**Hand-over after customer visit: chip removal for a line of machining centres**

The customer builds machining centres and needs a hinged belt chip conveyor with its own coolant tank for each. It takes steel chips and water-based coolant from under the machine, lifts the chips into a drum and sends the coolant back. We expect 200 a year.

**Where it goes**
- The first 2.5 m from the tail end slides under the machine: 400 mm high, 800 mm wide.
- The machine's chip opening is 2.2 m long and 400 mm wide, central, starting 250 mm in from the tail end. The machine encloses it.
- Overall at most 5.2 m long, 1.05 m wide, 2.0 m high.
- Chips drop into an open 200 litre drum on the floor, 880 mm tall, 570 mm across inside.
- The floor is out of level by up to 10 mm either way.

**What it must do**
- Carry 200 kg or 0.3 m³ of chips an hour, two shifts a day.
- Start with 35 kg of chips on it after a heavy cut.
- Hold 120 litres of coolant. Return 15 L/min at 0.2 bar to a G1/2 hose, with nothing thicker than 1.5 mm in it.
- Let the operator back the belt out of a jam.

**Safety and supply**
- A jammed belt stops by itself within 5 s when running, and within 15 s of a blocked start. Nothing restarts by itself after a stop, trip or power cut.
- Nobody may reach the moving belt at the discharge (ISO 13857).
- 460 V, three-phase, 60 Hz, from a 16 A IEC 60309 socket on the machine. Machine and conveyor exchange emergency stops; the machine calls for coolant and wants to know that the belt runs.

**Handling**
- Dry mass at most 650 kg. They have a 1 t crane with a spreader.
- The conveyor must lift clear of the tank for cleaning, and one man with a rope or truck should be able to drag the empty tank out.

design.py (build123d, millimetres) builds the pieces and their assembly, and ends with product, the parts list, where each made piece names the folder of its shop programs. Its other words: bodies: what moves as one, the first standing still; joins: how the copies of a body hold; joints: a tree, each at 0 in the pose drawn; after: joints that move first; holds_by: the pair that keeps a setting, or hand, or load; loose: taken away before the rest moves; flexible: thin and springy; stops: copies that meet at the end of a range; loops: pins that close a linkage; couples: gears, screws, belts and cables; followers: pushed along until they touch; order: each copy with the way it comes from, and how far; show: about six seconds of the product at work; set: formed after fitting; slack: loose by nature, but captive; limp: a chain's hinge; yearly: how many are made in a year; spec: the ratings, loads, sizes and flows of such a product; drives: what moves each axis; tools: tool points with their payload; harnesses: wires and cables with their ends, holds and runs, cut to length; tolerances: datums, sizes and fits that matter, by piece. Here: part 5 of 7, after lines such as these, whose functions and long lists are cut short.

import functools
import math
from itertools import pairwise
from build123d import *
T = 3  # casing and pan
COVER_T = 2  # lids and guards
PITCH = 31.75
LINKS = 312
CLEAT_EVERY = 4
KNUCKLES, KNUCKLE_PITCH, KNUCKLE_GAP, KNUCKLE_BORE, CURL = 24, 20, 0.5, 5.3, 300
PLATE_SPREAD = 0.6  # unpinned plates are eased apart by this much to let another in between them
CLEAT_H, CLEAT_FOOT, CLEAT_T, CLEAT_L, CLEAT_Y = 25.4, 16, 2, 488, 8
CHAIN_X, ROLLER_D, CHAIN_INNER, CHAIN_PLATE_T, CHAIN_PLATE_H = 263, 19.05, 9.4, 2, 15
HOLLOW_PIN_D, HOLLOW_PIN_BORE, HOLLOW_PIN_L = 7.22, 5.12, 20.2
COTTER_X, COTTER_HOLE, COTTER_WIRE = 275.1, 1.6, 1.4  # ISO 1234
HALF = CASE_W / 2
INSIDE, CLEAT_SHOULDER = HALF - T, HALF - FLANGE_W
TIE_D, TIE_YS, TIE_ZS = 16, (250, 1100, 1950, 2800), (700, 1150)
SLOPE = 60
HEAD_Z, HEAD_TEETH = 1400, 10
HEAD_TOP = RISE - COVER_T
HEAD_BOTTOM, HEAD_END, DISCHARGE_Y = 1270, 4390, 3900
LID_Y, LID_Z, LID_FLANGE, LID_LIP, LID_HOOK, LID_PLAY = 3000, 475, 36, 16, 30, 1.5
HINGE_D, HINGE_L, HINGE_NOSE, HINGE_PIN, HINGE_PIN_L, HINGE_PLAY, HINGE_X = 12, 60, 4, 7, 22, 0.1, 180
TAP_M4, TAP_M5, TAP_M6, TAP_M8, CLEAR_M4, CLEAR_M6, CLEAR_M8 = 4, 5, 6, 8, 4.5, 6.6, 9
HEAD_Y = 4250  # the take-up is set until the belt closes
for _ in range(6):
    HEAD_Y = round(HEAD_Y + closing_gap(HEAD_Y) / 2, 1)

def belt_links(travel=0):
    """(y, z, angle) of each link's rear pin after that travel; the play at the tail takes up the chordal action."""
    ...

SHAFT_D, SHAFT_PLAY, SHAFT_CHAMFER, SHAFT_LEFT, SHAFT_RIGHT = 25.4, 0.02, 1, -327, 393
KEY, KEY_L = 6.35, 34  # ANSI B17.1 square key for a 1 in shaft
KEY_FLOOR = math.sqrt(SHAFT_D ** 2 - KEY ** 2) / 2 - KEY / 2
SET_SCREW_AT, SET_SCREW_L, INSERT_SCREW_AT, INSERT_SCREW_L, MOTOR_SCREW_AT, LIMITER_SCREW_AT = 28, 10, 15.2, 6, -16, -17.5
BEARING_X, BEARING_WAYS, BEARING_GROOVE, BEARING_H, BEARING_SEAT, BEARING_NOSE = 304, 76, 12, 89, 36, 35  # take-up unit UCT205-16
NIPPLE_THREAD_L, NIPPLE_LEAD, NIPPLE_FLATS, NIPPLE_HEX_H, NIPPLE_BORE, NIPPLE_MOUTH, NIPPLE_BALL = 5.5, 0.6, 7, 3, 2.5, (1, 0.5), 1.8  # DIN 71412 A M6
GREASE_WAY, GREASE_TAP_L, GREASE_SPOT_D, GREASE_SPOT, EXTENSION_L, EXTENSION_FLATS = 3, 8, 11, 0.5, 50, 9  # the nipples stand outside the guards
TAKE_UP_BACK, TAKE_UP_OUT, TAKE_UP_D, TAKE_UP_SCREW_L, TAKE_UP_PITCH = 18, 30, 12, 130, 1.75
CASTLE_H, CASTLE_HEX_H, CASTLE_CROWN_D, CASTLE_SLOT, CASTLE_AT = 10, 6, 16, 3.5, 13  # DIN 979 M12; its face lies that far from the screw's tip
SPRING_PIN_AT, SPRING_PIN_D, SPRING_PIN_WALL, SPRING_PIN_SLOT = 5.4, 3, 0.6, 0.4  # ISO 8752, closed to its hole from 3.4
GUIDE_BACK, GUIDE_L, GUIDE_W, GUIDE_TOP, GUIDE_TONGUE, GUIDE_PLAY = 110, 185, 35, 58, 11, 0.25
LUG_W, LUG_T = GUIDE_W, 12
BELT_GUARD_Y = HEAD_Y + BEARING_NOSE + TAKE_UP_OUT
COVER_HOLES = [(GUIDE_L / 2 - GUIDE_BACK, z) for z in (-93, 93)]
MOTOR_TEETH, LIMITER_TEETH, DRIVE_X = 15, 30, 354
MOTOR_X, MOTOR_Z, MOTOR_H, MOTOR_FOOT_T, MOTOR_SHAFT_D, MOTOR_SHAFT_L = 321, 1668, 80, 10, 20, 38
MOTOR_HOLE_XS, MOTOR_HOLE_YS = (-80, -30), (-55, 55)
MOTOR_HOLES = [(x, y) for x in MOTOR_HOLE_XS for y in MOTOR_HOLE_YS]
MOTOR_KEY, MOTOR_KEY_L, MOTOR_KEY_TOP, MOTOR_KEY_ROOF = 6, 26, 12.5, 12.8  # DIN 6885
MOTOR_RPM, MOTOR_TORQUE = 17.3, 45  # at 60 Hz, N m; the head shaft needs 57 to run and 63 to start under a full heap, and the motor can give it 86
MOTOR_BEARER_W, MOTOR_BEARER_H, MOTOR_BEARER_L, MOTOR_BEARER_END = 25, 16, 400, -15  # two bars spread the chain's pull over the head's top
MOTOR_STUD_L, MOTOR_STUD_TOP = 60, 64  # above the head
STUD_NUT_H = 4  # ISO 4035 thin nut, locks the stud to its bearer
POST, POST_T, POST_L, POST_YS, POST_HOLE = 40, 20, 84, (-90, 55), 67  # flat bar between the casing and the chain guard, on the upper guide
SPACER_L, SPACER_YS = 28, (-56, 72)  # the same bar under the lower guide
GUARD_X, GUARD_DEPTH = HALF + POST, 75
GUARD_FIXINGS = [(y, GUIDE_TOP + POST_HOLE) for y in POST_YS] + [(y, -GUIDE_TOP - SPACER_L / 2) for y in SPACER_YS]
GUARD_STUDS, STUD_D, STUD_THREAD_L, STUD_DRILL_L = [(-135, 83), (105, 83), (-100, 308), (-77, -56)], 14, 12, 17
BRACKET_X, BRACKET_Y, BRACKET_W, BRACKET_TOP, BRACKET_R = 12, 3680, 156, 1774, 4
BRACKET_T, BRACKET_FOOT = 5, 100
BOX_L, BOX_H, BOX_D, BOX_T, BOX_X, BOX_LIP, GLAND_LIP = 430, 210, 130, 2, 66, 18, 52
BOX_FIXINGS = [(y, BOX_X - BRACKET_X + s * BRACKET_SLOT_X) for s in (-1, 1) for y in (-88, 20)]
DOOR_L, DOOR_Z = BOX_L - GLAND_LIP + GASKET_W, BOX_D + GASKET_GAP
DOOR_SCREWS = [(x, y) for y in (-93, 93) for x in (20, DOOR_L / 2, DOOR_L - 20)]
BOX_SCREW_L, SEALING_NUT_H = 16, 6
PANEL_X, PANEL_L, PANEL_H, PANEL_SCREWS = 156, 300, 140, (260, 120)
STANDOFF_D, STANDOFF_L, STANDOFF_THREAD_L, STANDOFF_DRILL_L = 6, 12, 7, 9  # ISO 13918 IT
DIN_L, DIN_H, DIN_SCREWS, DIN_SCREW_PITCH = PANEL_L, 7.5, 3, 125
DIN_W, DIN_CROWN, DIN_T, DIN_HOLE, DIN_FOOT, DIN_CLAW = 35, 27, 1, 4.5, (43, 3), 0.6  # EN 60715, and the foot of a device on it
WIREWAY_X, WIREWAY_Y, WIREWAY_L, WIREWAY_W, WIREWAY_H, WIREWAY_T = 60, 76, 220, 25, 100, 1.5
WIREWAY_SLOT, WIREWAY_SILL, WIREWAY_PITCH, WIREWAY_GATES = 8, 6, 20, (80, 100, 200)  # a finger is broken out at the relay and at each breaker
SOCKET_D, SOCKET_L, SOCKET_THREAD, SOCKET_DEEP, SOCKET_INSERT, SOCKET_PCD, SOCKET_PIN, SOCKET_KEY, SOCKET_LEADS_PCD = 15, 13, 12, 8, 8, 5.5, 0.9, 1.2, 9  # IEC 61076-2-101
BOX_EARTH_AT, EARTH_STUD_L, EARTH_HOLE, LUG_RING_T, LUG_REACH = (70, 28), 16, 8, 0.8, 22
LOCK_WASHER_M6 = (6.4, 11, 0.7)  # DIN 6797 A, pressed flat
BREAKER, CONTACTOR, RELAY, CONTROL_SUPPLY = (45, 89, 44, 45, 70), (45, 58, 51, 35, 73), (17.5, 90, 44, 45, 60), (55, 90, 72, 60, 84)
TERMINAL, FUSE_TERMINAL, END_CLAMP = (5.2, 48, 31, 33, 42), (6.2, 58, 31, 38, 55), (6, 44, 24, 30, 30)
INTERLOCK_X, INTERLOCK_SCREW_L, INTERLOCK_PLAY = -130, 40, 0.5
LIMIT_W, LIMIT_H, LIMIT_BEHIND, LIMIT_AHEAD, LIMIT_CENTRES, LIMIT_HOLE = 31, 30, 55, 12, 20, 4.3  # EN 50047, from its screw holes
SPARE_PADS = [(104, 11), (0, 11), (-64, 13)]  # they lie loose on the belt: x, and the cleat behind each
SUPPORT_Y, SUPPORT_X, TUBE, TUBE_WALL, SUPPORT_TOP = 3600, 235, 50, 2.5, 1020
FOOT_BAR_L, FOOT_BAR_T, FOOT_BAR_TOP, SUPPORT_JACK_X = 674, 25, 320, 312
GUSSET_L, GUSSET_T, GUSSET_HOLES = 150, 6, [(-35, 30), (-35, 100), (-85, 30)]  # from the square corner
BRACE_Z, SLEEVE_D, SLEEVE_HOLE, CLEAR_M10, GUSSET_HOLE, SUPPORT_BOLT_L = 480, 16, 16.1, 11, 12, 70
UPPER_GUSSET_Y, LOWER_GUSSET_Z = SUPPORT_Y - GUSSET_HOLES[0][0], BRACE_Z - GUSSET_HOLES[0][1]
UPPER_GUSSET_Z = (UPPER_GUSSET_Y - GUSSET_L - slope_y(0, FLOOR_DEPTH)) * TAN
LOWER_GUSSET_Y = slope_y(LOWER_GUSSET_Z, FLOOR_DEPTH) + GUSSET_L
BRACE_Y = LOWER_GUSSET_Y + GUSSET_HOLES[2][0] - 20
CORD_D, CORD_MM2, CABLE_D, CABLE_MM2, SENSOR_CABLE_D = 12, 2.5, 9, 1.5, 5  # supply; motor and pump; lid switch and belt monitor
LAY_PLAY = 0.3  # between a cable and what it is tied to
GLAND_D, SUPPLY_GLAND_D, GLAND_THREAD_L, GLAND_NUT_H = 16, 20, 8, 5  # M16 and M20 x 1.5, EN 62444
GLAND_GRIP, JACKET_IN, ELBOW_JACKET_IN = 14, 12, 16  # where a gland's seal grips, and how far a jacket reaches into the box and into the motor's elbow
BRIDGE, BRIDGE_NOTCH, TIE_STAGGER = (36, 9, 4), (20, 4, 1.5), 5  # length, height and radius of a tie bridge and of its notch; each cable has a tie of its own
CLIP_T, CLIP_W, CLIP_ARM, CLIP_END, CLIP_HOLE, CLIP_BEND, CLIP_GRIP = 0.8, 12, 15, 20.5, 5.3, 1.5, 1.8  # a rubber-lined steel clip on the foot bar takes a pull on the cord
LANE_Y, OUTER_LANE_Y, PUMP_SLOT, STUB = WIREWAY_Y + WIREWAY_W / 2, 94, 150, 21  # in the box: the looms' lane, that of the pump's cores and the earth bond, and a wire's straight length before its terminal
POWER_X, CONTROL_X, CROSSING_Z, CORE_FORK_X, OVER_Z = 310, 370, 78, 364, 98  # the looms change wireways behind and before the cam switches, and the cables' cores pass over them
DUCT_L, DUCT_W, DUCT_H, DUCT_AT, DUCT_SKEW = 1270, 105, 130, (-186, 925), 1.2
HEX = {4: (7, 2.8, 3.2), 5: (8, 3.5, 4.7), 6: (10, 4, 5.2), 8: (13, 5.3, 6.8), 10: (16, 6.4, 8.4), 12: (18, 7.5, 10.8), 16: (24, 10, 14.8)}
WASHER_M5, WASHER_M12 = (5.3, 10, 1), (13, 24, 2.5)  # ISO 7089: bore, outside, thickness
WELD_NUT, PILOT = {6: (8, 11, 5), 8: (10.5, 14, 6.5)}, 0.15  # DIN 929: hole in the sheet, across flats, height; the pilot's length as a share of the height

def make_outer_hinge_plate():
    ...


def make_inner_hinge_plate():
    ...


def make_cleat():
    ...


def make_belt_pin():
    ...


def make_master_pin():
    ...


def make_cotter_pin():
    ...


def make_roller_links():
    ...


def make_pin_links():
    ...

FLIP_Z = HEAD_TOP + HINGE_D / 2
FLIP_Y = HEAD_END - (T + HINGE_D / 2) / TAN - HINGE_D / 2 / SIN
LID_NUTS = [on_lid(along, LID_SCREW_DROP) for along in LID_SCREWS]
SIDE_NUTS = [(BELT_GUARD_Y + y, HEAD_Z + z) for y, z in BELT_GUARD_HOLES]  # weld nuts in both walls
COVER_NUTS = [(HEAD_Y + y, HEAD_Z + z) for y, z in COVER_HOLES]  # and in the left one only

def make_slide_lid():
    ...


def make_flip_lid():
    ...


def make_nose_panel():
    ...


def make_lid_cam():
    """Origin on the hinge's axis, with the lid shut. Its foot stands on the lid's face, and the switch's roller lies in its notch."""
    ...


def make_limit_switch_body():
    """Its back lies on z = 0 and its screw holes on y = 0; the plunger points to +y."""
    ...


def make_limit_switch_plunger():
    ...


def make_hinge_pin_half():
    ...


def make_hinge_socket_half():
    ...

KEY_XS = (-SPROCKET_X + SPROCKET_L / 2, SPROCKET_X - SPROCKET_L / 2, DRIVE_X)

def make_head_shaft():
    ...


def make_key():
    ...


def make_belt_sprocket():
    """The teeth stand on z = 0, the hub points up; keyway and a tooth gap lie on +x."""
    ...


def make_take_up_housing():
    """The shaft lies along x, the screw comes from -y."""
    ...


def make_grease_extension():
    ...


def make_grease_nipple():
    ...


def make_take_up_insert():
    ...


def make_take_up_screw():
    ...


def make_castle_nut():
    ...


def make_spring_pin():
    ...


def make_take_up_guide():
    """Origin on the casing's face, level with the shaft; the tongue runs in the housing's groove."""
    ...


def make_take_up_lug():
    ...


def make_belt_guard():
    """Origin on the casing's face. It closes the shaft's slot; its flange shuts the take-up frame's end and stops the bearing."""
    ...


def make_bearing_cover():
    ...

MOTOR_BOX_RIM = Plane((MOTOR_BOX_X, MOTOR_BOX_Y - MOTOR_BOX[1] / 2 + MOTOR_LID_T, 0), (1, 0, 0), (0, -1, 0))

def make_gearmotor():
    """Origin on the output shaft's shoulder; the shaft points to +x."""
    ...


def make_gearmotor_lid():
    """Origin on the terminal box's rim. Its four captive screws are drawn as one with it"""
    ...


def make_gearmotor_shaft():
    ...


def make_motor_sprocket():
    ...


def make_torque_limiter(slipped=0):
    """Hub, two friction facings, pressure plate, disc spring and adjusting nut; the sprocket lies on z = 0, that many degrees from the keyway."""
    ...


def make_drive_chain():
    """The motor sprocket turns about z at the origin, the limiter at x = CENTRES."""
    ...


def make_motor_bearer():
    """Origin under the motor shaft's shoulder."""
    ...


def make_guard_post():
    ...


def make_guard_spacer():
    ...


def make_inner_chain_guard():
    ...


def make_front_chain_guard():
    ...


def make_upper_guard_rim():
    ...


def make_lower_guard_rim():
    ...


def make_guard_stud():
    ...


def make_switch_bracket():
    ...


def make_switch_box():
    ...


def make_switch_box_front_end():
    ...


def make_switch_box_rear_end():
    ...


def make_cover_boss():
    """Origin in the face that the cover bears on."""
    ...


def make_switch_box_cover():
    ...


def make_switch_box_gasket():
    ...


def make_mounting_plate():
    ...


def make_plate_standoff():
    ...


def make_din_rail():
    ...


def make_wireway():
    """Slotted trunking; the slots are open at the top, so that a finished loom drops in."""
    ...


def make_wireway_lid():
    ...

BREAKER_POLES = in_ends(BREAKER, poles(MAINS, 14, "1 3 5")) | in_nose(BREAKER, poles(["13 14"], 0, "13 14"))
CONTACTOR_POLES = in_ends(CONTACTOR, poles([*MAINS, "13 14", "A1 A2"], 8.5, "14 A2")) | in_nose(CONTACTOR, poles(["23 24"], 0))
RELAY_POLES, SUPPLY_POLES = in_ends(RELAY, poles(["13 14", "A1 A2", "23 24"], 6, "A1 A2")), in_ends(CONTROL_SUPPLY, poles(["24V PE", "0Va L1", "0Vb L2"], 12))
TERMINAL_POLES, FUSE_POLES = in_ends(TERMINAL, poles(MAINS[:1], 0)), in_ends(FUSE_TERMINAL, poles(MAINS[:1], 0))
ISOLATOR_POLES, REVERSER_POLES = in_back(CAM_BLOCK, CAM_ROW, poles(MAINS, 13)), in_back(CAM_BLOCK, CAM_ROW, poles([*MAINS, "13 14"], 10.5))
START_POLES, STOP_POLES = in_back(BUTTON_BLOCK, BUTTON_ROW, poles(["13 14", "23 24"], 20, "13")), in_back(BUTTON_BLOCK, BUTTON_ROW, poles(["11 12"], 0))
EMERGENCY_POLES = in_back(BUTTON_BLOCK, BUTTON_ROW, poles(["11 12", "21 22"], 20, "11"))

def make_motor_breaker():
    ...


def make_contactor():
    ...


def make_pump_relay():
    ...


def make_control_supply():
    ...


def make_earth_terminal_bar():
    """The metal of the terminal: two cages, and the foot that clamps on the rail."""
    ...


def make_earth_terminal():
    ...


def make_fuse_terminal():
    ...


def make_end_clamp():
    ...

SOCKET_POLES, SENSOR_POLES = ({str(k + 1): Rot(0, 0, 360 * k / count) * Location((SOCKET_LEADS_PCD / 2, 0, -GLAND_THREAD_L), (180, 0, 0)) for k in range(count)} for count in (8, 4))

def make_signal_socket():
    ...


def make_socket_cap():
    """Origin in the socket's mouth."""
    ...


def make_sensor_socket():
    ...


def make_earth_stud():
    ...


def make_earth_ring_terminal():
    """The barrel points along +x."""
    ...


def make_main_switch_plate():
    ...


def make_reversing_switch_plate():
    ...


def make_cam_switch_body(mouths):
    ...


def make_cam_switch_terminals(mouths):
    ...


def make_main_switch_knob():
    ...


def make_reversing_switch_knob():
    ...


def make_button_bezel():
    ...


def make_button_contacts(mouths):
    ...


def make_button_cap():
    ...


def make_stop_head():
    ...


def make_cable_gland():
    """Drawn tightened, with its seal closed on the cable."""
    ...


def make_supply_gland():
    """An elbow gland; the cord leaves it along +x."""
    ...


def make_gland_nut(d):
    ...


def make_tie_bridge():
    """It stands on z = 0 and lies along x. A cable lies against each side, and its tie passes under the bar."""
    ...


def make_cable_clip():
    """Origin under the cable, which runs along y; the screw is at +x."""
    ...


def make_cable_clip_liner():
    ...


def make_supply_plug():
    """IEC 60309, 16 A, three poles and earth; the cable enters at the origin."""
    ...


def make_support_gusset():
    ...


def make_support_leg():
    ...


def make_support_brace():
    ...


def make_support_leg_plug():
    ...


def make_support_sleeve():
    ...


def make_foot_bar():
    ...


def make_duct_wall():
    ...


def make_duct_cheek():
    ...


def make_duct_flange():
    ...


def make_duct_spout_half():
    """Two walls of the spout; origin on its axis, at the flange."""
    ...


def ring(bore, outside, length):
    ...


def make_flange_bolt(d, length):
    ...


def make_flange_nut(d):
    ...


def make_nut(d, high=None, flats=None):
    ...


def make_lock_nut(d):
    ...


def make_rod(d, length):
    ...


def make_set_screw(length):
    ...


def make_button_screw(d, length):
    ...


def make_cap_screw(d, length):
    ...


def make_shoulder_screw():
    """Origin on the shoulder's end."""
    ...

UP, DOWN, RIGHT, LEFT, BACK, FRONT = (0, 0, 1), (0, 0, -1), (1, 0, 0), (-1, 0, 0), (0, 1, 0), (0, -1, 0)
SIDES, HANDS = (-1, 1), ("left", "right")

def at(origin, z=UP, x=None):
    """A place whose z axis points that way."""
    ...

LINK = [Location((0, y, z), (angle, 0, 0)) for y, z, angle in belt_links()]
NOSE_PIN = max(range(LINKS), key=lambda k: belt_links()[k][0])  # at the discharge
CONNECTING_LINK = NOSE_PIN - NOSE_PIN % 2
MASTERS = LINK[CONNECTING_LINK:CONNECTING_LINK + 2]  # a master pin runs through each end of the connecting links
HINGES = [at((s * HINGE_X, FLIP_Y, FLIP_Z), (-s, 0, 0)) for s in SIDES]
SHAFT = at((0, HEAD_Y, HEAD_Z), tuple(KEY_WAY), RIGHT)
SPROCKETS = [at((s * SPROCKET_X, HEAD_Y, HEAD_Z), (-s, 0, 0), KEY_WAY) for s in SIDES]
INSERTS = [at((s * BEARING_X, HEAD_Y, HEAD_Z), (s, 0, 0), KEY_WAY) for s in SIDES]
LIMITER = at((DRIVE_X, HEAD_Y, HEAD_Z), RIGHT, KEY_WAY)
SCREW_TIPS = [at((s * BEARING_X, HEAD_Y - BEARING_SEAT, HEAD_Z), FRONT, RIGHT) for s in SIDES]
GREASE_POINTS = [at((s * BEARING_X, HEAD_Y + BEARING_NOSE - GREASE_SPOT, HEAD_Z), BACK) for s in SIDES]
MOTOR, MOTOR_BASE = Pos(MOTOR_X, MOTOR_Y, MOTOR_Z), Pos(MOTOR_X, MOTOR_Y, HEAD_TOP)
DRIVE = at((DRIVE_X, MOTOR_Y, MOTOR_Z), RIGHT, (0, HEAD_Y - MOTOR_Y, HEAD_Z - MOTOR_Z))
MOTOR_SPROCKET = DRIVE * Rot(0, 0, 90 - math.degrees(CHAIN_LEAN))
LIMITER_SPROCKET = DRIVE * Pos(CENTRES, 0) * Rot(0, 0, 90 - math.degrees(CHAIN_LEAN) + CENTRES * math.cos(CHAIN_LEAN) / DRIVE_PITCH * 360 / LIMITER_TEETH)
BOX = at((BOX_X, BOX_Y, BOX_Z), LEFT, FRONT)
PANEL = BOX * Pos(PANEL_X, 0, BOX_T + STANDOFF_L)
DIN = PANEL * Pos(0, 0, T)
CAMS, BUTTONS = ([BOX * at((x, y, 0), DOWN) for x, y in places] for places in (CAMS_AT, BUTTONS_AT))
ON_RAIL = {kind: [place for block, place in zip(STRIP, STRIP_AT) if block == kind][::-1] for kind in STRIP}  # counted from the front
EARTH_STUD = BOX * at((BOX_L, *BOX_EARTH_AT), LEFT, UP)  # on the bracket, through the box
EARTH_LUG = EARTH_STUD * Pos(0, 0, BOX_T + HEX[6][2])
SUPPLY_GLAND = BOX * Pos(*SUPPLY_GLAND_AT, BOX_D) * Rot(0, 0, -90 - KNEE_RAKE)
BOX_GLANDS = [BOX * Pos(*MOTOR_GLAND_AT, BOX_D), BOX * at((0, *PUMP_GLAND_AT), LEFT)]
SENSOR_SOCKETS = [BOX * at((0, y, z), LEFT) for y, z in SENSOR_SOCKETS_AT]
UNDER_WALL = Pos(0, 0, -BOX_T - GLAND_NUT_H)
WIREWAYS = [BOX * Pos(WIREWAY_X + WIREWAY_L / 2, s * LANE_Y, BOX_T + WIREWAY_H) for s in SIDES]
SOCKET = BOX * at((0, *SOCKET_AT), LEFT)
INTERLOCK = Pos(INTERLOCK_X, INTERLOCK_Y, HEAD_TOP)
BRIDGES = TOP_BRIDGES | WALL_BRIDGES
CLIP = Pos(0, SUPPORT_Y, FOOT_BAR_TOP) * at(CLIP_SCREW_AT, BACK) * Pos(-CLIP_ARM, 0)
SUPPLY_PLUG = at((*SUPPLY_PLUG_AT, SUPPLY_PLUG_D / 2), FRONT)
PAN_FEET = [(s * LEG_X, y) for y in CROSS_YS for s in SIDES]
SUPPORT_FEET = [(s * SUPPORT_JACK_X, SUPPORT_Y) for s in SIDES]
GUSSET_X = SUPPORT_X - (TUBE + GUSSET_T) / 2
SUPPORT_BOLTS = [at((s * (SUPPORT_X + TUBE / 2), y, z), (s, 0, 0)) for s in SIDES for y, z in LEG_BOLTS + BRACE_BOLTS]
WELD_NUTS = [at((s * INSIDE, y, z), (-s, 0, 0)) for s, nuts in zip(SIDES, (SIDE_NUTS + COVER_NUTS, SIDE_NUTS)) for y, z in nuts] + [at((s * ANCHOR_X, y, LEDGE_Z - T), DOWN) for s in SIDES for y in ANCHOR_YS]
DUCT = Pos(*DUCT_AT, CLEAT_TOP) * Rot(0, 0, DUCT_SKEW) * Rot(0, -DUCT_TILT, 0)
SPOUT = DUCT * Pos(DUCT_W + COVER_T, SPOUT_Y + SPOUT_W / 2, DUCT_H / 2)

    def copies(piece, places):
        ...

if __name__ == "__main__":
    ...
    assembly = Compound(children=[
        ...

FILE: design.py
        Location((0, LID_Y, LID_Z), (SLOPE, 0, 0)) * make_slide_lid(),  # Slide lid-1
        *copies(make_shoulder_screw(), [at((s * (INSIDE + PILOT * WELD_NUT[TAP_M8][2]), y, z), (s, 0, 0)) for s in SIDES for y, z in LID_NUTS]),  # Lid screw
        Location((0, FLIP_Y, FLIP_Z), (-SLOPE, 0, 0)) * Pos(0, 0, HINGE_D / 2) * make_flip_lid(),  # Flip lid-1
        *copies(make_hinge_pin_half(), HINGES),  # Hinge pin half
        *copies(make_hinge_socket_half(), HINGES),  # Hinge socket half
        Pos(INTERLOCK_X, FLIP_Y, FLIP_Z) * make_lid_cam(),  # Lid cam-1
        INTERLOCK * make_limit_switch_body(),  # Limit switch body-1
        INTERLOCK * make_limit_switch_plunger(),  # Limit switch plunger-1
        *copies(make_cap_screw(TAP_M4, INTERLOCK_SCREW_L), [INTERLOCK * Pos(s * LIMIT_CENTRES / 2, 0, LIMIT_H) for s in SIDES]),  # Limit switch screw
        *copies(make_lock_nut(TAP_M4), [INTERLOCK * at((s * LIMIT_CENTRES / 2, 0, -T), DOWN) for s in SIDES]),  # Limit switch nut

        *copies(make_support_gusset(), [Pos(s * GUSSET_X, y, z) for s in SIDES for y, z in ((UPPER_GUSSET_Y, UPPER_GUSSET_Z), (LOWER_GUSSET_Y, LOWER_GUSSET_Z))]),  # Support gusset
        *copies(make_support_leg(), [Pos(s * SUPPORT_X, SUPPORT_Y, FOOT_BAR_TOP) for s in SIDES]),  # Support leg
        *copies(make_support_brace(), [at((s * SUPPORT_X, BRACE_Y, BRACE_Z), BACK) for s in SIDES]),  # Support brace
        Pos(0, SUPPORT_Y, FOOT_BAR_TOP) * make_foot_bar(),  # Foot bar-1
        *copies(make_support_sleeve(), [bolt * Pos(0, 0, -TUBE) for bolt in SUPPORT_BOLTS]),  # Support sleeve
        *copies(make_support_leg_plug(), [Pos(s * SUPPORT_X, SUPPORT_Y, SUPPORT_TOP) for s in SIDES]),  # Support leg plug
        *copies(make_flange_bolt(10, SUPPORT_BOLT_L), SUPPORT_BOLTS),  # Support bolt
        *copies(make_flange_nut(10), [bolt * at((0, 0, -TUBE - GUSSET_T), DOWN) for bolt in SUPPORT_BOLTS]),  # Support nut

        *copies(make_outer_hinge_plate(), LINK[::2]),  # Outer hinge plate
        *copies(make_inner_hinge_plate(), LINK[1::2]),  # Inner hinge plate
        *copies(make_cleat(), [link * Pos(0, CLEAT_Y, -KNUCKLE_BORE / 2) for link in LINK[::CLEAT_EVERY]]),  # Cleat
        *copies(make_roller_links(), LINK[1::2]),  # Side chain roller links
        *copies(make_pin_links(), LINK[::2]),  # Side chain pin links
        *copies(make_belt_pin(), LINK[:CONNECTING_LINK] + LINK[CONNECTING_LINK + 2:]),  # Belt pin
        *copies(make_master_pin(), MASTERS),  # Master pin
        *copies(ring(*WASHER_M5), [pin * at((s * (CHAIN_X + HOLLOW_PIN_L / 2 + 0.1), 0, 0), (s, 0, 0)) for s in SIDES for pin in MASTERS]),  # Master washer
        *copies(make_cotter_pin(), [pin * Pos(s * COTTER_X, 0) for s in SIDES for pin in MASTERS]),  # Cotter pin

        *copies(make_take_up_guide(), [at((s * HALF, HEAD_Y - GUIDE_BACK + GUIDE_L / 2, HEAD_Z), way, (s, 0, 0)) for s in SIDES for way in (UP, DOWN)]),  # Take up guide
        *copies(make_take_up_lug(), [at((s * HALF, HEAD_Y - GUIDE_BACK, HEAD_Z), FRONT, (s, 0, 0)) for s in SIDES]),  # Take up lug
        *copies(make_take_up_screw(), [tip * Pos(0, 0, TAKE_UP_SCREW_L) for tip in SCREW_TIPS]),  # Take up screw
        *copies(make_castle_nut(), [tip * at((0, 0, CASTLE_AT), DOWN, BACK) for tip in SCREW_TIPS]),  # Take up castle nut
        *copies(ring(*WASHER_M12), [tip * Pos(0, 0, CASTLE_AT) for tip in SCREW_TIPS]),  # Take up washer

        *copies(make_spring_pin(), [tip * at((0, 0, SPRING_PIN_AT), RIGHT, DOWN) for tip in SCREW_TIPS]),  # Take up spring pin
        *copies(make_nut(TAKE_UP_D), [at((s * BEARING_X, HEAD_Y - GUIDE_BACK - LUG_T, HEAD_Z), FRONT) for s in SIDES]),  # Take up jam nut
        *copies(make_take_up_housing(), [Pos(s * BEARING_X, HEAD_Y, HEAD_Z) for s in SIDES]),  # Take up bearing housing
        *copies(make_take_up_insert(), INSERTS),  # Take up bearing insert
        *copies(make_grease_extension(), GREASE_POINTS),  # Grease extension
        *copies(make_grease_nipple(), [p * Pos(0, 0, EXTENSION_L) for p in GREASE_POINTS]),  # Grease nipple
        *copies(make_set_screw(INSERT_SCREW_L), [p * at((SHAFT_D / 2 + INSERT_SCREW_L, 0, INSERT_SCREW_AT), RIGHT) for p in INSERTS]),  # Bearing set screw
        SHAFT * make_head_shaft(),  # Head shaft-1
        *copies(make_key(), [SHAFT * Pos(x, 0, KEY_FLOOR) for x in KEY_XS]),  # Shaft key
        *copies(make_belt_sprocket(), SPROCKETS),  # Belt sprocket
        *copies(make_set_screw(SET_SCREW_L), [p * at((KEY_FLOOR + KEY + SET_SCREW_L, 0, SET_SCREW_AT), RIGHT) for p in SPROCKETS]),  # Hub set screw
        LIMITER * at((-SHAFT_D / 2 - SET_SCREW_L, 0, LIMITER_SCREW_AT), LEFT) * make_set_screw(SET_SCREW_L),  # Hub set screw-3
        MOTOR_SPROCKET * at((MOTOR_KEY_TOP + SET_SCREW_L, 0, MOTOR_SCREW_AT), RIGHT) * make_set_screw(SET_SCREW_L),  # Hub set screw-4
        *copies(make_belt_guard(), [at((s * HALF, BELT_GUARD_Y, HEAD_Z), (0, 0, s), (s, 0, 0)) for s in SIDES]),  # Belt guard
        Location((0, HEAD_END, HEAD_BOTTOM), (SLOPE, 0, 0)) * make_nose_panel(),  # Nose panel-1
        *copies(make_flange_bolt(6, 16), [at((s * (HALF + T + tab), y, z), (s, 0, 0)) for s in SIDES for (y, z), tab in zip(SIDE_NUTS, (COVER_T, 0))]),  # Belt guard bolt
        Pos(-HALF, HEAD_Y, HEAD_Z) * make_bearing_cover(),  # Bearing cover-1
        *copies(make_flange_bolt(6, 12), [at((-HALF - COVER_T, HEAD_Y + y, HEAD_Z + z), LEFT) for y, z in COVER_HOLES]),  # Bearing cover bolt

        *copies(make_motor_bearer(), [MOTOR_BASE * Pos(0, y) for y in MOTOR_HOLE_YS]),  # Motor bearer
        *copies(make_rod(TAP_M8, MOTOR_STUD_L), [MOTOR_BASE * Pos(x, y, MOTOR_STUD_TOP) for x, y in MOTOR_HOLES]),  # Motor stud
        *copies(make_nut(8, STUD_NUT_H), [MOTOR_BASE * Pos(x, y, MOTOR_BEARER_H) for x, y in MOTOR_HOLES]),  # Stud lock nut
        *copies(make_flange_nut(8), [MOTOR * at((x, y, z - MOTOR_H), way) for z, way in ((0, DOWN), (MOTOR_FOOT_T, UP)) for x, y in MOTOR_HOLES]),  # Motor nut
        MOTOR * make_gearmotor(),  # Gearmotor-1
        MOTOR * MOTOR_BOX_RIM.location * make_gearmotor_lid(),  # Gearmotor lid-1
        MOTOR_SPROCKET * Pos(0, 0, MOTOR_X - DRIVE_X) * make_gearmotor_shaft(),  # Gearmotor shaft-1
        MOTOR_SPROCKET * make_motor_sprocket(),  # Motor sprocket-1
        LIMITER * make_torque_limiter((LIMITER.inverse() * LIMITER_SPROCKET).orientation.Z),  # Torque limiter-1
        DRIVE * make_drive_chain(),  # Drive chain-1
        *copies(make_guard_post(), [Pos(HALF + POST / 2, HEAD_Y + y, HEAD_Z + GUIDE_TOP) for y in POST_YS]),  # Guard post
        *copies(make_guard_spacer(), [Pos(HALF + POST / 2, HEAD_Y + y, HEAD_Z - GUIDE_TOP - SPACER_L) for y in SPACER_YS]),  # Guard spacer
        Pos(GUARD_X, HEAD_Y, HEAD_Z) * make_inner_chain_guard(),  # Inner chain guard-1
        *copies(make_guard_stud(), [at((GUARD_X + GUARD_DEPTH - COVER_T, HEAD_Y + y, HEAD_Z + z), RIGHT) for y, z in GUARD_STUDS]),  # Guard stud
        Pos(GUARD_X + GUARD_DEPTH, HEAD_Y, HEAD_Z) * make_front_chain_guard(),  # Front chain guard-1
        Pos(GUARD_X + COVER_T, HEAD_Y, HEAD_Z) * make_upper_guard_rim(),  # Upper guard rim-1
        Pos(GUARD_X + COVER_T, HEAD_Y, HEAD_Z) * make_lower_guard_rim(),  # Lower guard rim-1
        *copies(make_flange_bolt(6, 10), [at((GUARD_X + COVER_T, HEAD_Y + y, HEAD_Z + z), RIGHT) for y, z in GUARD_FIXINGS]),  # Inner guard bolt
        *copies(make_flange_bolt(6, 10), [at((GUARD_X + GUARD_DEPTH, HEAD_Y + y, HEAD_Z + z), RIGHT) for y, z in GUARD_STUDS]),  # Front guard bolt

        Pos(BRACKET_X, BRACKET_Y, HEAD_TOP) * make_switch_bracket(),  # Switch bracket-1
        BOX * make_switch_box(),  # Switch box-1
        BOX * Pos(BOX_L, 0) * make_switch_box_front_end(),  # Switch box front end-1
        BOX * make_switch_box_rear_end(),  # Switch box rear end-1
        *copies(make_cover_boss(), [BOX * Pos(*p, DOOR_Z) for p in DOOR_SCREWS]),  # Cover boss
        BOX * Pos(0, 0, DOOR_Z) * make_switch_box_cover(),  # Switch box cover-1
        BOX * Pos(0, 0, DOOR_Z) * make_switch_box_gasket(),  # Switch box gasket-1
        *copies(make_button_screw(4, 8), [BOX * Pos(*p, DOOR_Z + BOX_T) for p in DOOR_SCREWS]),  # Box cover screw
        *copies(make_button_screw(6, BOX_SCREW_L), [BOX * at((BOX_L + BRACKET_T, *p), RIGHT) for p in BOX_FIXINGS]),  # Box screw
        *copies(make_nut(6, SEALING_NUT_H), [BOX * at((BOX_L - BOX_T, *p), LEFT) for p in BOX_FIXINGS]),  # Box sealing nut
        *copies(make_plate_standoff(), [PANEL * p * Pos(0, 0, -STANDOFF_L) for p in GridLocations(*PANEL_SCREWS, 2, 2)]),  # Plate standoff
        PANEL * make_mounting_plate(),  # Mounting plate-1
        *copies(make_button_screw(4, 8), [DIN * p for p in GridLocations(*PANEL_SCREWS, 2, 2)]),  # Plate screw
        DIN * make_din_rail(),  # DIN rail-1
        *copies(make_button_screw(4, 8), [DIN * p * Pos(0, 0, DIN_T) for p in GridLocations(DIN_SCREW_PITCH, 0, DIN_SCREWS, 1)]),  # DIN rail screw
        *copies(make_wireway(), WIREWAYS),  # Wireway
        *copies(make_wireway_lid(), WIREWAYS),  # Wireway lid
        *copies(make_motor_breaker(), ON_RAIL[BREAKER]),  # Motor breaker
        *copies(make_contactor(), ON_RAIL[CONTACTOR]),  # Contactor
        ON_RAIL[RELAY][0] * make_pump_relay(),  # Pump relay-1
        ON_RAIL[CONTROL_SUPPLY][0] * make_control_supply(),  # Control supply-1
        *copies(make_end_clamp(), ON_RAIL[END_CLAMP]),  # End clamp
        *copies(make_fuse_terminal(), ON_RAIL[FUSE_TERMINAL]),  # Fuse terminal
        *copies(make_earth_terminal(), ON_RAIL[TERMINAL]),  # Earth terminal
        *copies(make_earth_terminal_bar(), ON_RAIL[TERMINAL]),  # Earth terminal bar
        EARTH_STUD * make_earth_stud(),  # Earth stud-1
        EARTH_LUG * make_earth_ring_terminal(),  # Earth ring terminal-1
        EARTH_LUG * Pos(0, 0, LUG_RING_T) * ring(*LOCK_WASHER_M6),  # Earth lock washer-1
        *copies(make_nut(6), [EARTH_STUD * Pos(0, 0, BOX_T), EARTH_LUG * Pos(0, 0, LUG_RING_T + LOCK_WASHER_M6[2])]),  # Earth nut
        CAMS[0] * make_main_switch_plate(),  # Main switch plate-1
        CAMS[0] * make_cam_switch_body(ISOLATOR_POLES),  # Main switch body-1
        CAMS[0] * make_cam_switch_terminals(ISOLATOR_POLES),  # Main switch terminals-1
        CAMS[0] * make_main_switch_knob(),  # Main switch knob-1
        CAMS[1] * make_reversing_switch_plate(),  # Reversing switch plate-1
        CAMS[1] * make_cam_switch_body(REVERSER_POLES),  # Reversing switch body-1
        CAMS[1] * make_cam_switch_terminals(REVERSER_POLES),  # Reversing switch terminals-1
        CAMS[1] * make_reversing_switch_knob(),  # Reversing switch knob-1
        BUTTONS[0] * make_button_bezel(),  # Start button bezel-1
        BUTTONS[0] * make_button_contacts(START_POLES),  # Start button contacts-1
        BUTTONS[0] * make_button_cap(),  # Start button cap-1
        BUTTONS[1] * make_button_bezel(),  # Stop button bezel-1
        BUTTONS[1] * make_button_contacts(STOP_POLES),  # Stop button contacts-1
        BUTTONS[1] * make_button_cap(),  # Stop button cap-1
        BUTTONS[2] * make_button_bezel(),  # Emergency stop bezel-1
        BUTTONS[2] * make_button_contacts(EMERGENCY_POLES),  # Emergency stop contacts-1
        BUTTONS[2] * make_stop_head(),  # Emergency stop head-1
        SOCKET * make_signal_socket(),  # Signal socket-1
        SOCKET * make_gland_nut(GLAND_D),  # Signal socket nut-1
        SOCKET * Pos(0, 0, SOCKET_L) * make_socket_cap(),  # Socket cap-1
        *copies(make_sensor_socket(), SENSOR_SOCKETS),  # Sensor socket
        *copies(make_gland_nut(GLAND_D), SENSOR_SOCKETS),  # Sensor socket nut
        *copies(make_cable_gland(), BOX_GLANDS),  # Cable gland
        *copies(make_gland_nut(GLAND_D), [gland * UNDER_WALL for gland in BOX_GLANDS]),  # Gland nut
        SUPPLY_GLAND * make_supply_gland(),  # Supply gland-1
        SUPPLY_GLAND * UNDER_WALL * make_gland_nut(SUPPLY_GLAND_D),  # Supply gland nut-1
        *copies(make_tie_bridge(), BRIDGES.values()),  # Tie bridge
        CLIP * make_cable_clip(),  # Cable clip-1
        CLIP * make_cable_clip_liner(),  # Cable clip liner-1
        CLIP * Pos(CLIP_ARM, 0, CLIP_GRIP) * make_flange_bolt(5, 12),  # Clip bolt-1
        SUPPLY_PLUG * make_supply_plug(),  # Supply plug-1

        DUCT * Pos(0, 0, COVER_T) * make_duct_wall(),  # Duct wall-1
        *copies(make_duct_cheek(), [DUCT, DUCT * Pos(0, 0, DUCT_H - COVER_T)]),  # Duct cheek
        DUCT * Pos(DUCT_W, 0) * make_duct_flange(),  # Duct flange-1
        *copies(make_duct_spout_half(), [SPOUT, SPOUT * Rot(180, 0, 0)]),  # Duct spout half
    ])


# ======================================================================== product
def each(piece, *numbers):
    """Copies 1 to n, or a to b."""
    first, last = numbers if len(numbers) > 1 else (1, numbers[0])
    return [f"{piece}-{k}" for k in range(first, last + 1)]


def made(finish, *names, material="mild steel S235", **words):
    return {name: {"folder": name.lower().replace(" ", "_"), "material": material, "finish": finish, **words} for name in names}


def standard(size, *names, **words):
    return {name: {"bought": size, **words} for name in names}


def unit(name, material, finish, grams, *threads):
    return {"bought": name, "material": material, "finish": finish, "grams": grams, **({"threads": list(threads)} if threads else {})}


def thread(male, d, pitch, start, end):
    return {"male": male, "d": d, "pitch": pitch, "from": start, "to": end}


def flange_bolts(d, pitch, length, grams, *names):
    bolt = f"hex flange bolt M{d} x {length}, class 8.8, zinc plated, DIN 6921, serrated"
    return {name: unit(bolt, "steel, class 8.8", "zinc steel", grams, thread(True, d, pitch, [0, 0, -2 * pitch], [0, 0, -length])) for name in names}


def welds(one, *others):
    return [[one, other, "weld"] for other in others]


def put(names, way=None, travel=60, **words):
    return {"put": [names] if isinstance(names, str) else names, **({"from": list(way), "travel": travel} if way else {}), **words}


def group(name, *steps):
    return {"group": name, "steps": list(steps)}


def both(piece, travel=60, count=1):
    """The left copies from the left, then the right ones from the right."""
    return [put(each(piece, count), LEFT, travel), put(each(piece, count + 1, 2 * count), RIGHT, travel)]


def plate_of(k):
    return f"{'Inner' if k % 2 else 'Outer'} hinge plate-{k // 2 + 1}"


def pin_of(k):
    past = k - CONNECTING_LINK
    return f"Master pin-{past + 1}" if past in (0, 1) else f"Belt pin-{k + (1 if past < 0 else -1)}"


def chain_of(k):
    return f"Side chain {'roller' if k % 2 else 'pin'} links-{k // 2 + 1}"


def link_copies(k):
    pins = () if k % 2 else (k, k + 1)
    return ([plate_of(k), chain_of(k), *map(pin_of, pins)] + [f"Cleat-{k // CLEAT_EVERY + 1}"] * (k % CLEAT_EVERY == 0)
            + (each("Master washer", 4) + each("Cotter pin", 4)) * (k == CONNECTING_LINK))


def pair(piece, n):
    """The two copies on the left (1) or the right (2)."""
    return each(piece, 2 * n - 1, 2 * n)


def wall_pieces(n):
    """What is welded to the left (1) or right (2) wall of the casing before the two are set up."""
    side, inward, outward = ("Left", RIGHT, LEFT) if n == 1 else ("Right", LEFT, RIGHT)
    rails = [f"{name}-{n}" for name in ("Return rail", "Return hold down", "Carrying rail", "Carrying hold down", "Chain skirt")] + pair("Incline side guide", n)
    return f"{side} trough side-1", f"{side} incline side-1", pair("Trough rail", n) + pair("Trough side guide", n), rails, pair("Take up guide", n), inward, outward


def wall_nuts(n):
    left = len(SIDE_NUTS + COVER_NUTS)
    small = each("Weld nut", left) if n == 1 else each("Weld nut", left + 1, left + len(SIDE_NUTS))
    return small + each("Lid weld nut", (n - 1) * len(LID_NUTS) + 1, n * len(LID_NUTS))


def wall_welds(n):
    trough, incline, flats, rails, guides, _, _ = wall_pieces(n)
    return (welds(trough, incline, *flats, *pair("Anchor lug", n), "Trough floor-1", "Tail cover-1", *each("Cross tie", len(TIE_YS)))
            + welds(incline, *wall_nuts(n), *rails, *guides, f"Take up lug-{n}", "Incline floor-1", "Hood-1", "Head top-1", *each("Cross tie", len(TIE_YS) + 1, len(TIE_YS + TIE_ZS)))
            + welds(incline, f"Eye pad-{n}") + welds(f"Take up lug-{n}", *guides))


def wall_steps(n):
    trough, incline, flats, rails, guides, inward, outward = wall_pieces(n)
    return [put(incline), put(wall_nuts(n), inward), put(trough, FRONT), *(put(rail, inward) for rail in flats + rails), put(guides, outward), put([f"Take up lug-{n}", *pair("Anchor lug", n)], outward)]


PAN_PAINT, TROUGH_PAINT, CASE_PAINT, DRIVE_PAINT, DUCT_PAINT = "#4b4c44 paint", "#7d796e paint", "#a99d7e paint", "#cbaa5f paint", "#4a4641 paint"
SIDE_CHAIN = f"hollow-pin conveyor roller chain, size C2052HP, bore {HOLLOW_PIN_BORE}, matched pair of {LINKS} pitches, with connecting links"
GEARMOTOR = f"helical gear motor 0.1 kW, 1:100, {MOTOR_RPM} rpm, {MOTOR_TORQUE} N m, 230/460 V three-phase, shaft 20, height 80"
LIMITER_UNIT = "friction torque limiter 89 mm, 35 to 150 N m, bore 1 in, with plate sprocket 08B-1, 30 teeth"
TAKE_UP_UNIT = "take-up ball bearing unit UCT205-16, shaft 1 in"
HINGE_UNIT = "weld-on bullet hinge 12 x 60, without ring"
ISOLATOR_UNIT = "rotary cam switch 16 A 500 V, 2 positions 0-1, 3-pole, padlockable, plate 48 x 48, for a 22 mm hole"
REVERSER_UNIT = "rotary cam switch 16 A 500 V, 3 positions 1-0-2, 3-pole, reversing, with an auxiliary contact closed in 1, plate 48 x 48, for a 22 mm hole"
START_UNIT, STOP_UNIT = "push button 22 mm, momentary, green, 2 NO", "push button 22 mm, momentary, black, 1 NC"
EMERGENCY_UNIT = "emergency stop button 22 mm, 40 mm head, latching, 2 NC"
SOCKET_UNITS = {"Signal socket": "panel socket M12, 8 poles, A-coded, 30 V 2 A, rear mounting, with leads and locknut M16 x 1.5", "Sensor socket": "panel socket M12, 4 poles, A-coded, 250 V 4 A, rear mounting, with leads and locknut M16 x 1.5"}
LIMIT_UNIT = "limit switch 31 wide, roller plunger, 1 NC forced opening, 250 V 1 A, insulated case, with connector M12, 4 pins"
MONITOR_UNIT = "inductive underspeed sensor M30 x 1.5, flush, range 10 mm, 6 to 150 pulses a minute, start delay 9 s, 24 V DC PNP 200 mA, with lock nut and connector M12, 4 pins"
WIREWAY_UNIT = f"slotted wiring trunking {WIREWAY_W} x {WIREWAY_H} with lid, self-adhesive, {WIREWAY_L} long"
EARTH_UNIT = "protective earth terminal for 35 mm rail, 2.5 mm2, foot clamps on the rail"
CLIP_UNIT = f"P-clip {CORD_D} mm, band {CLIP_W} wide, rubber-lined steel, M5"
GLAND_UNIT, SUPPLY_GLAND_UNIT = "cable gland M16 x 1.5 with locknut, cable 4.5 to 10 mm", "elbow cable gland M20 x 1.5 with locknut, cable 7 to 13 mm"
BARREL, BARREL_NUT = thread(True, 22, 1.5, [0, 0, -0.5], [0, 0, -12]), thread(False, 22, 1.5, [0, 0, -BOX_T], [0, 0, -BOX_T - 12])
NIPPLE_THREAD = thread(True, TAP_M6, 1, [0, 0, -NIPPLE_THREAD_L], [0, 0, 0])
DUCT_COPIES = ["Duct wall-1", *each("Duct cheek", 2), "Duct flange-1", *each("Duct spout half", 2)]
LEDGES, LEDGE_NUTS = ["Left ledge-1", "Right ledge-1"], [each("Weld nut", last - 1, last) for last in (len(WELD_NUTS) - 2, len(WELD_NUTS))]
RAIL_DEVICES = ["Control supply-1", *each("Fuse terminal", 3), *each("Motor breaker", 2), *each("Contactor", 2), "Pump relay-1", *each("End clamp", 2)]
BOX_ENDS = ["Switch box front end-1", "Switch box rear end-1"]
FEET = len(PAN_FEET + SUPPORT_FEET)
JACKS = each("Pan levelling screw", len(PAN_FEET)) + each("Support levelling screw", 2)
SHAFT_SPEED = MOTOR_RPM * 6 * MOTOR_TEETH / LIMITER_TEETH  # degrees a second

JAM_NUT_RUN = TAKE_UP_SCREW_L + BEARING_SEAT - GUIDE_BACK - LUG_T - HEX[TAKE_UP_D][2]  # from the lug back to the screw's head
BELT_SPEED = SHAFT_SPEED / 360 * HEAD_TEETH * PITCH  # mm a second

# The belt is endless: after one cleat spacing it stands as before. Links that stay in line over that travel move as one length.
BELT_CYCLE, BELT_FRAMES, BELT_RATIO = CLEAT_EVERY * PITCH, 32, HEAD_TEETH * PITCH / 360
BELT_TRAVELS = [BELT_CYCLE * (k + 1) / BELT_FRAMES for k in range(BELT_FRAMES)]


def bend(k, travel=0):
    """Degrees between link k and the one behind it."""
    return (belt_links(travel)[k][2] - belt_links(travel)[k - 1][2] + 180) % 360 - 180


def eased_apart(links):
    return {plate_of((k + s) % LINKS): list(Plane(LINK[k]).y_dir * s * PLATE_SPREAD) for k in links for s in SIDES}


def from_outside(links, name_of, aside=None):
    """One step for the links of each slope, square to the belt."""
    slopes = {}
    for k in links:
        slopes.setdefault(round(belt_links()[k][2], 1) % 360, []).append(k)
    return [put([name_of(k) for k in same], Plane(LINK[same[0]]).z_dir, 40, **({"aside": aside(same)} if aside else {})) for same in slopes.values()]


LEAVING = next(k for k in range(NOSE_PIN, LINKS) if belt_links()[k][0] < HEAD_Y)  # the link that is leaving the sprockets leads the first length
BELT_HINGES = [k for k in range(LEAVING + 1, LEAVING + LINKS) if any(abs(bend(k % LINKS, travel) - bend(k % LINKS)) > 0.001 for travel in BELT_TRAVELS)]
BELT_LENGTHS = [[k % LINKS for k in range(a, b)] for a, b in zip([LEAVING] + BELT_HINGES, BELT_HINGES + [LEAVING + LINKS])]
BELT_BODIES = {f"belt {n}": [copy for k in links for copy in link_copies(k)] + each("Levelling pad", FEET + 1, FEET + len(SPARE_PADS)) * (0 in links) for n, links in enumerate(BELT_LENGTHS, 1)}


# ======================================================================== wiring
# Q0 isolator; Q1, K1 breaker and contactor of the belt, Q2, K2 of the pump; K3 pump relay; G1 24 V supply, with the fuse F1 in its output and F2, F3 before it; S1 reverser, S2 emergency stop, S3 stop, S4 start;
# X1 to X3 earth terminals (joined by their rail), X4 signal socket, X5 socket of the lid's switch, X6 of the belt monitor; M1 gear motor, M2 pump, S5 lid's switch, B1 belt monitor.
DEVICES = {"Q0": ("Main switch terminals-1", CAMS[0], ISOLATOR_POLES), "S1": ("Reversing switch terminals-1", CAMS[1], REVERSER_POLES), "S2": ("Emergency stop contacts-1", BUTTONS[2], EMERGENCY_POLES),
           "S3": ("Stop button contacts-1", BUTTONS[1], STOP_POLES), "S4": ("Start button contacts-1", BUTTONS[0], START_POLES), "K3": ("Pump relay-1", ON_RAIL[RELAY][0], RELAY_POLES),
           "X4": ("Signal socket-1", SOCKET, SOCKET_POLES), "X5": ("Sensor socket-1", SENSOR_SOCKETS[0], SENSOR_POLES), "X6": ("Sensor socket-2", SENSOR_SOCKETS[1], SENSOR_POLES),
           **{f"{letter}{n}": (f"{piece}-{n}", place, mouths) for letter, piece, kind, mouths in (
               ("Q", "Motor breaker", BREAKER, BREAKER_POLES), ("K", "Contactor", CONTACTOR, CONTACTOR_POLES), ("G", "Control supply", CONTROL_SUPPLY, SUPPLY_POLES),
               ("F", "Fuse terminal", FUSE_TERMINAL, FUSE_POLES), ("X", "Earth terminal bar", TERMINAL, TERMINAL_POLES)) for n, place in enumerate(ON_RAIL[kind], 1)}}
# What lies before the breakers and fuses is sized for the machine tool's 16 A fuse. Every wire in the box is insulated for 600 V.
FEED, LOAD, MAIN_EARTH, EARTH = "2.5 mm2 black 600 V", "1.5 mm2 black 600 V", "2.5 mm2 green-yellow 600 V", "1.5 mm2 green-yellow 600 V"
CONTROL, ZERO, SIGNAL, FOREIGN = "0.75 mm2 blue 600 V", "0.75 mm2 white 600 V", "0.25 mm2 blue 600 V", "0.25 mm2 orange 600 V"  # orange: fed by the machine tool, EN 60204-1
CORE_COLOURS, SENSOR_COLOURS = ("brown", "black", "grey", "green-yellow"), ("brown", "white", "blue", "black")  # HD 308; IEC 60947-5-2
MAINS_A, MOTOR_A, PUMP_A, PRIMARY_A, CONTROL_A, COIL_A, RELAY_A, DRY_A = 0.7, 0.35, 0.25, 0.1, 0.35, 0.15, 0.05, 0.5


def xyz(point):
    return [round(c, 2) for c in (point.position if isinstance(point, Location) else Vector(point))]


def way_of(place, way=UP):
    return [round(c, 4) for c in ((place * Pos(way)).position - place.position).normalized()]


def mouths_of(row):
    """A row of one device's terminals is named like "Q1 2 4 6"."""
    device, *marks = row.split()
    _, place, mouths = DEVICES[device]
    return {mark: place * mouths[mark] for mark in marks}


def middle_of(row):
    """In the switch box's own axes."""
    mouths = mouths_of(row).values()
    return sum(((BOX.inverse() * mouth).position for mouth in mouths), Vector()) / len(mouths)


def before(row):
    """Where the wires turn into a row on the rail."""
    middle = middle_of(row)
    return middle + (0, math.copysign(STUB, middle.Y), 0)


def over(point, level):
    return point.X, point.Y, level


def terminals(row):
    """The sockets have solder cups; every other wire ends in a ferrule, one to an entry."""
    (device, place, _), mouths = DEVICES[row.split()[0]], mouths_of(row)
    return {"on": device, "by": "solder" if "socket" in device else "ferrule", "at": xyz(BOX * Pos(middle_of(row))), "out": way_of(mouths[row.split()[1]]), "row": way_of(place, RIGHT),
            "pins": {mark: xyz(mouth) for mark, mouth in mouths.items()}}


def fork(point, way=RIGHT):
    return {"at": xyz(BOX * Pos(point)), "along": way_of(BOX, way)}


def formed(start, *via, frame=BOX, **words):
    """Wires bent by hand along points in the switch box's axes; the points give their length."""
    return {"via": [start, 0, *(xyz(frame * Pos(point)) for point in via[:-1]), via[-1]], "dressed": True, **words}


def in_wireway(side, level, slots):
    """A trunk along the lower (-1) or upper (1) wireway, with a fork at each slot and a branch through it to each row: its forks and its runs."""
    names = {x: f"{'upper' if side > 0 else 'lower'} {x}" for x in slots}
    runs = [formed(names[a], names[b]) | ({"in": f"Wireway-{SIDES.index(side) + 1}"} if (a + b) / 2 > WIREWAY_X else {}) for a, b in pairwise(slots)]
    for x, rows in slots.items():
        for row in rows:
            stub = before(row)
            past_slot = [(x, side * (WIREWAY_Y - WIREWAY_SLOT / 2), (level + stub.Z) / 2)] if abs(stub.X - x) > 1 and abs(stub.Y) < WIREWAY_Y - STUB else []
            runs.append(formed(names[x], *past_slot, stub, row))
    return {name: fork((x, side * LANE_Y, level)) for x, name in names.items()}, runs


def crossing(x, level, upper, lower, forks):
    """The tied trunk from the upper wireway's last fork to the lower one's, with a branch to each row in the back of a control."""
    names = {y: f"front {n}" for n, y in enumerate(forks, 1)}
    first, *_, last = names.values()
    corner = [(LANE_Y, level)] + [(LANE_Y - (CROSSING_Z - level), CROSSING_Z)] * (level < CROSSING_Z)
    runs = [*(formed(a, *((x, side * y, z) for y, z in corner), b, cover="ties") for a, b, side in ((upper, first, 1), (lower, last, -1))), *(formed(a, b, cover="ties") for a, b in pairwise(names.values())),
            *(formed(names[y], over(middle_of(row), CROSSING_Z), row) for y, rows in forks.items() for row in rows)]
    return {name: fork((x, y, CROSSING_Z), BACK) for y, name in names.items()}, runs


def from_front_gland(gland_at, levels, phases, earth, **words):
    """A cable's cores pass over both looms to the back of a cam switch; the earth core is the longest, so that it is the last to tear."""
    turn = before(earth)
    return ({"fork": fork((CORE_FORK_X, middle_of(phases).Y, OVER_Z))},
            [formed("jacket", *((*gland_at, z) for z in levels), "fork", **words), formed("fork", over(middle_of(phases), OVER_Z), phases), formed("fork", over(turn, OVER_Z), turn, earth)])


def laid(*lengths):
    """A harness's holds and runs, from those of its lengths."""
    return {"holds": {name: hold for holds, _ in lengths for name, hold in holds.items()}, "runs": [run for _, runs in lengths for run in runs]}


def gripped(name, gland, seal=GLAND_GRIP):
    return {"by": name, "at": xyz(gland * Pos(0, 0, seal)), "along": way_of(gland)}


def stripped(gland, inside=JACKET_IN):
    return {"by": "strip", "at": xyz(gland * Pos(0, 0, -inside)), "along": way_of(gland)}


def bridges(names):
    return [f"Tie bridge-{list(BRIDGES).index(name) + 1}" for name in names]


def tied(d, side, *names):
    """A cable's ties, with the cable on the left (1) or right (-1) of each bridge."""
    return {name: {"tie": piece, "at": xyz(BRIDGES[name] * Pos(side * TIE_STAGGER, side * ((T + d) / 2 + LAY_PLAY), (BRIDGE[1] + BRIDGE_NOTCH[1]) / 2)), "along": way_of(BRIDGES[name], RIGHT)}
            for name, piece in zip(names, bridges(names))}


def sensor_plug(name, port, **words):
    return {"on": name, "by": "M12 4", "at": xyz(port), "out": way_of(port), **words}


def three_phase(size, d, start, end, nets, amps):
    return {"kind": f"4x{size} PUR cable 600 V", "d": d, "from": start, "to": end,
            "cores": [[net, str(n), str(n), colour, amps if net != "PE" else 0] for n, (net, colour) in enumerate(zip((*nets, "PE"), CORE_COLOURS), 1)]}


def tails(strip, size, nets, amps, *pins):
    """A cable's three phases and its earth, from the end of its jacket on."""
    return [(net, f"{strip}.{n}", pin, f"{size} mm2 {colour} 600 V", amps if net != "PE" else 0) for n, (net, pin, colour) in enumerate(zip((*nets, "PE"), pins, CORE_COLOURS), 1)]


def cordset(start, end, nets):
    return {"kind": "4x0.34 PUR cable", "d": SENSOR_CABLE_D, "from": start, "to": end, "cores": [[net, str(n), str(n), SENSOR_COLOURS[n - 1], COIL_A] for n, net in nets.items()]}


def harness(name, after, runs, ends=(), holds=(), wires=(), cables=()):
    """Each row of terminals that a run names becomes an end, and a wire names its pin there like "Q1:2"."""
    rows = [run["via"][-1] for run in runs if isinstance(run, dict) and run["via"][-1].split()[0] in DEVICES]
    pins = {f"{row.split()[0]}:{mark}": f"{row}.{mark}" for row in rows for mark in row.split()[1:]}
    return {"name": name, "after": after, "ends": {row: terminals(row) for row in rows} | dict(ends), "holds": dict(holds), "runs": runs,
            "wires": [[net, pins.get(start, start), pins.get(end, end), kind, amps] for net, start, end, kind, amps in wires], "cables": list(cables)}


LINES, MOTOR_NETS, PUMP_NETS = ("L1", "L2", "L3"), ("U", "V", "W"), ("2U", "2V", "2W")
BOX_FITTED, MOTOR_FITTED = "Plate screw-4", "Drive chain-1"
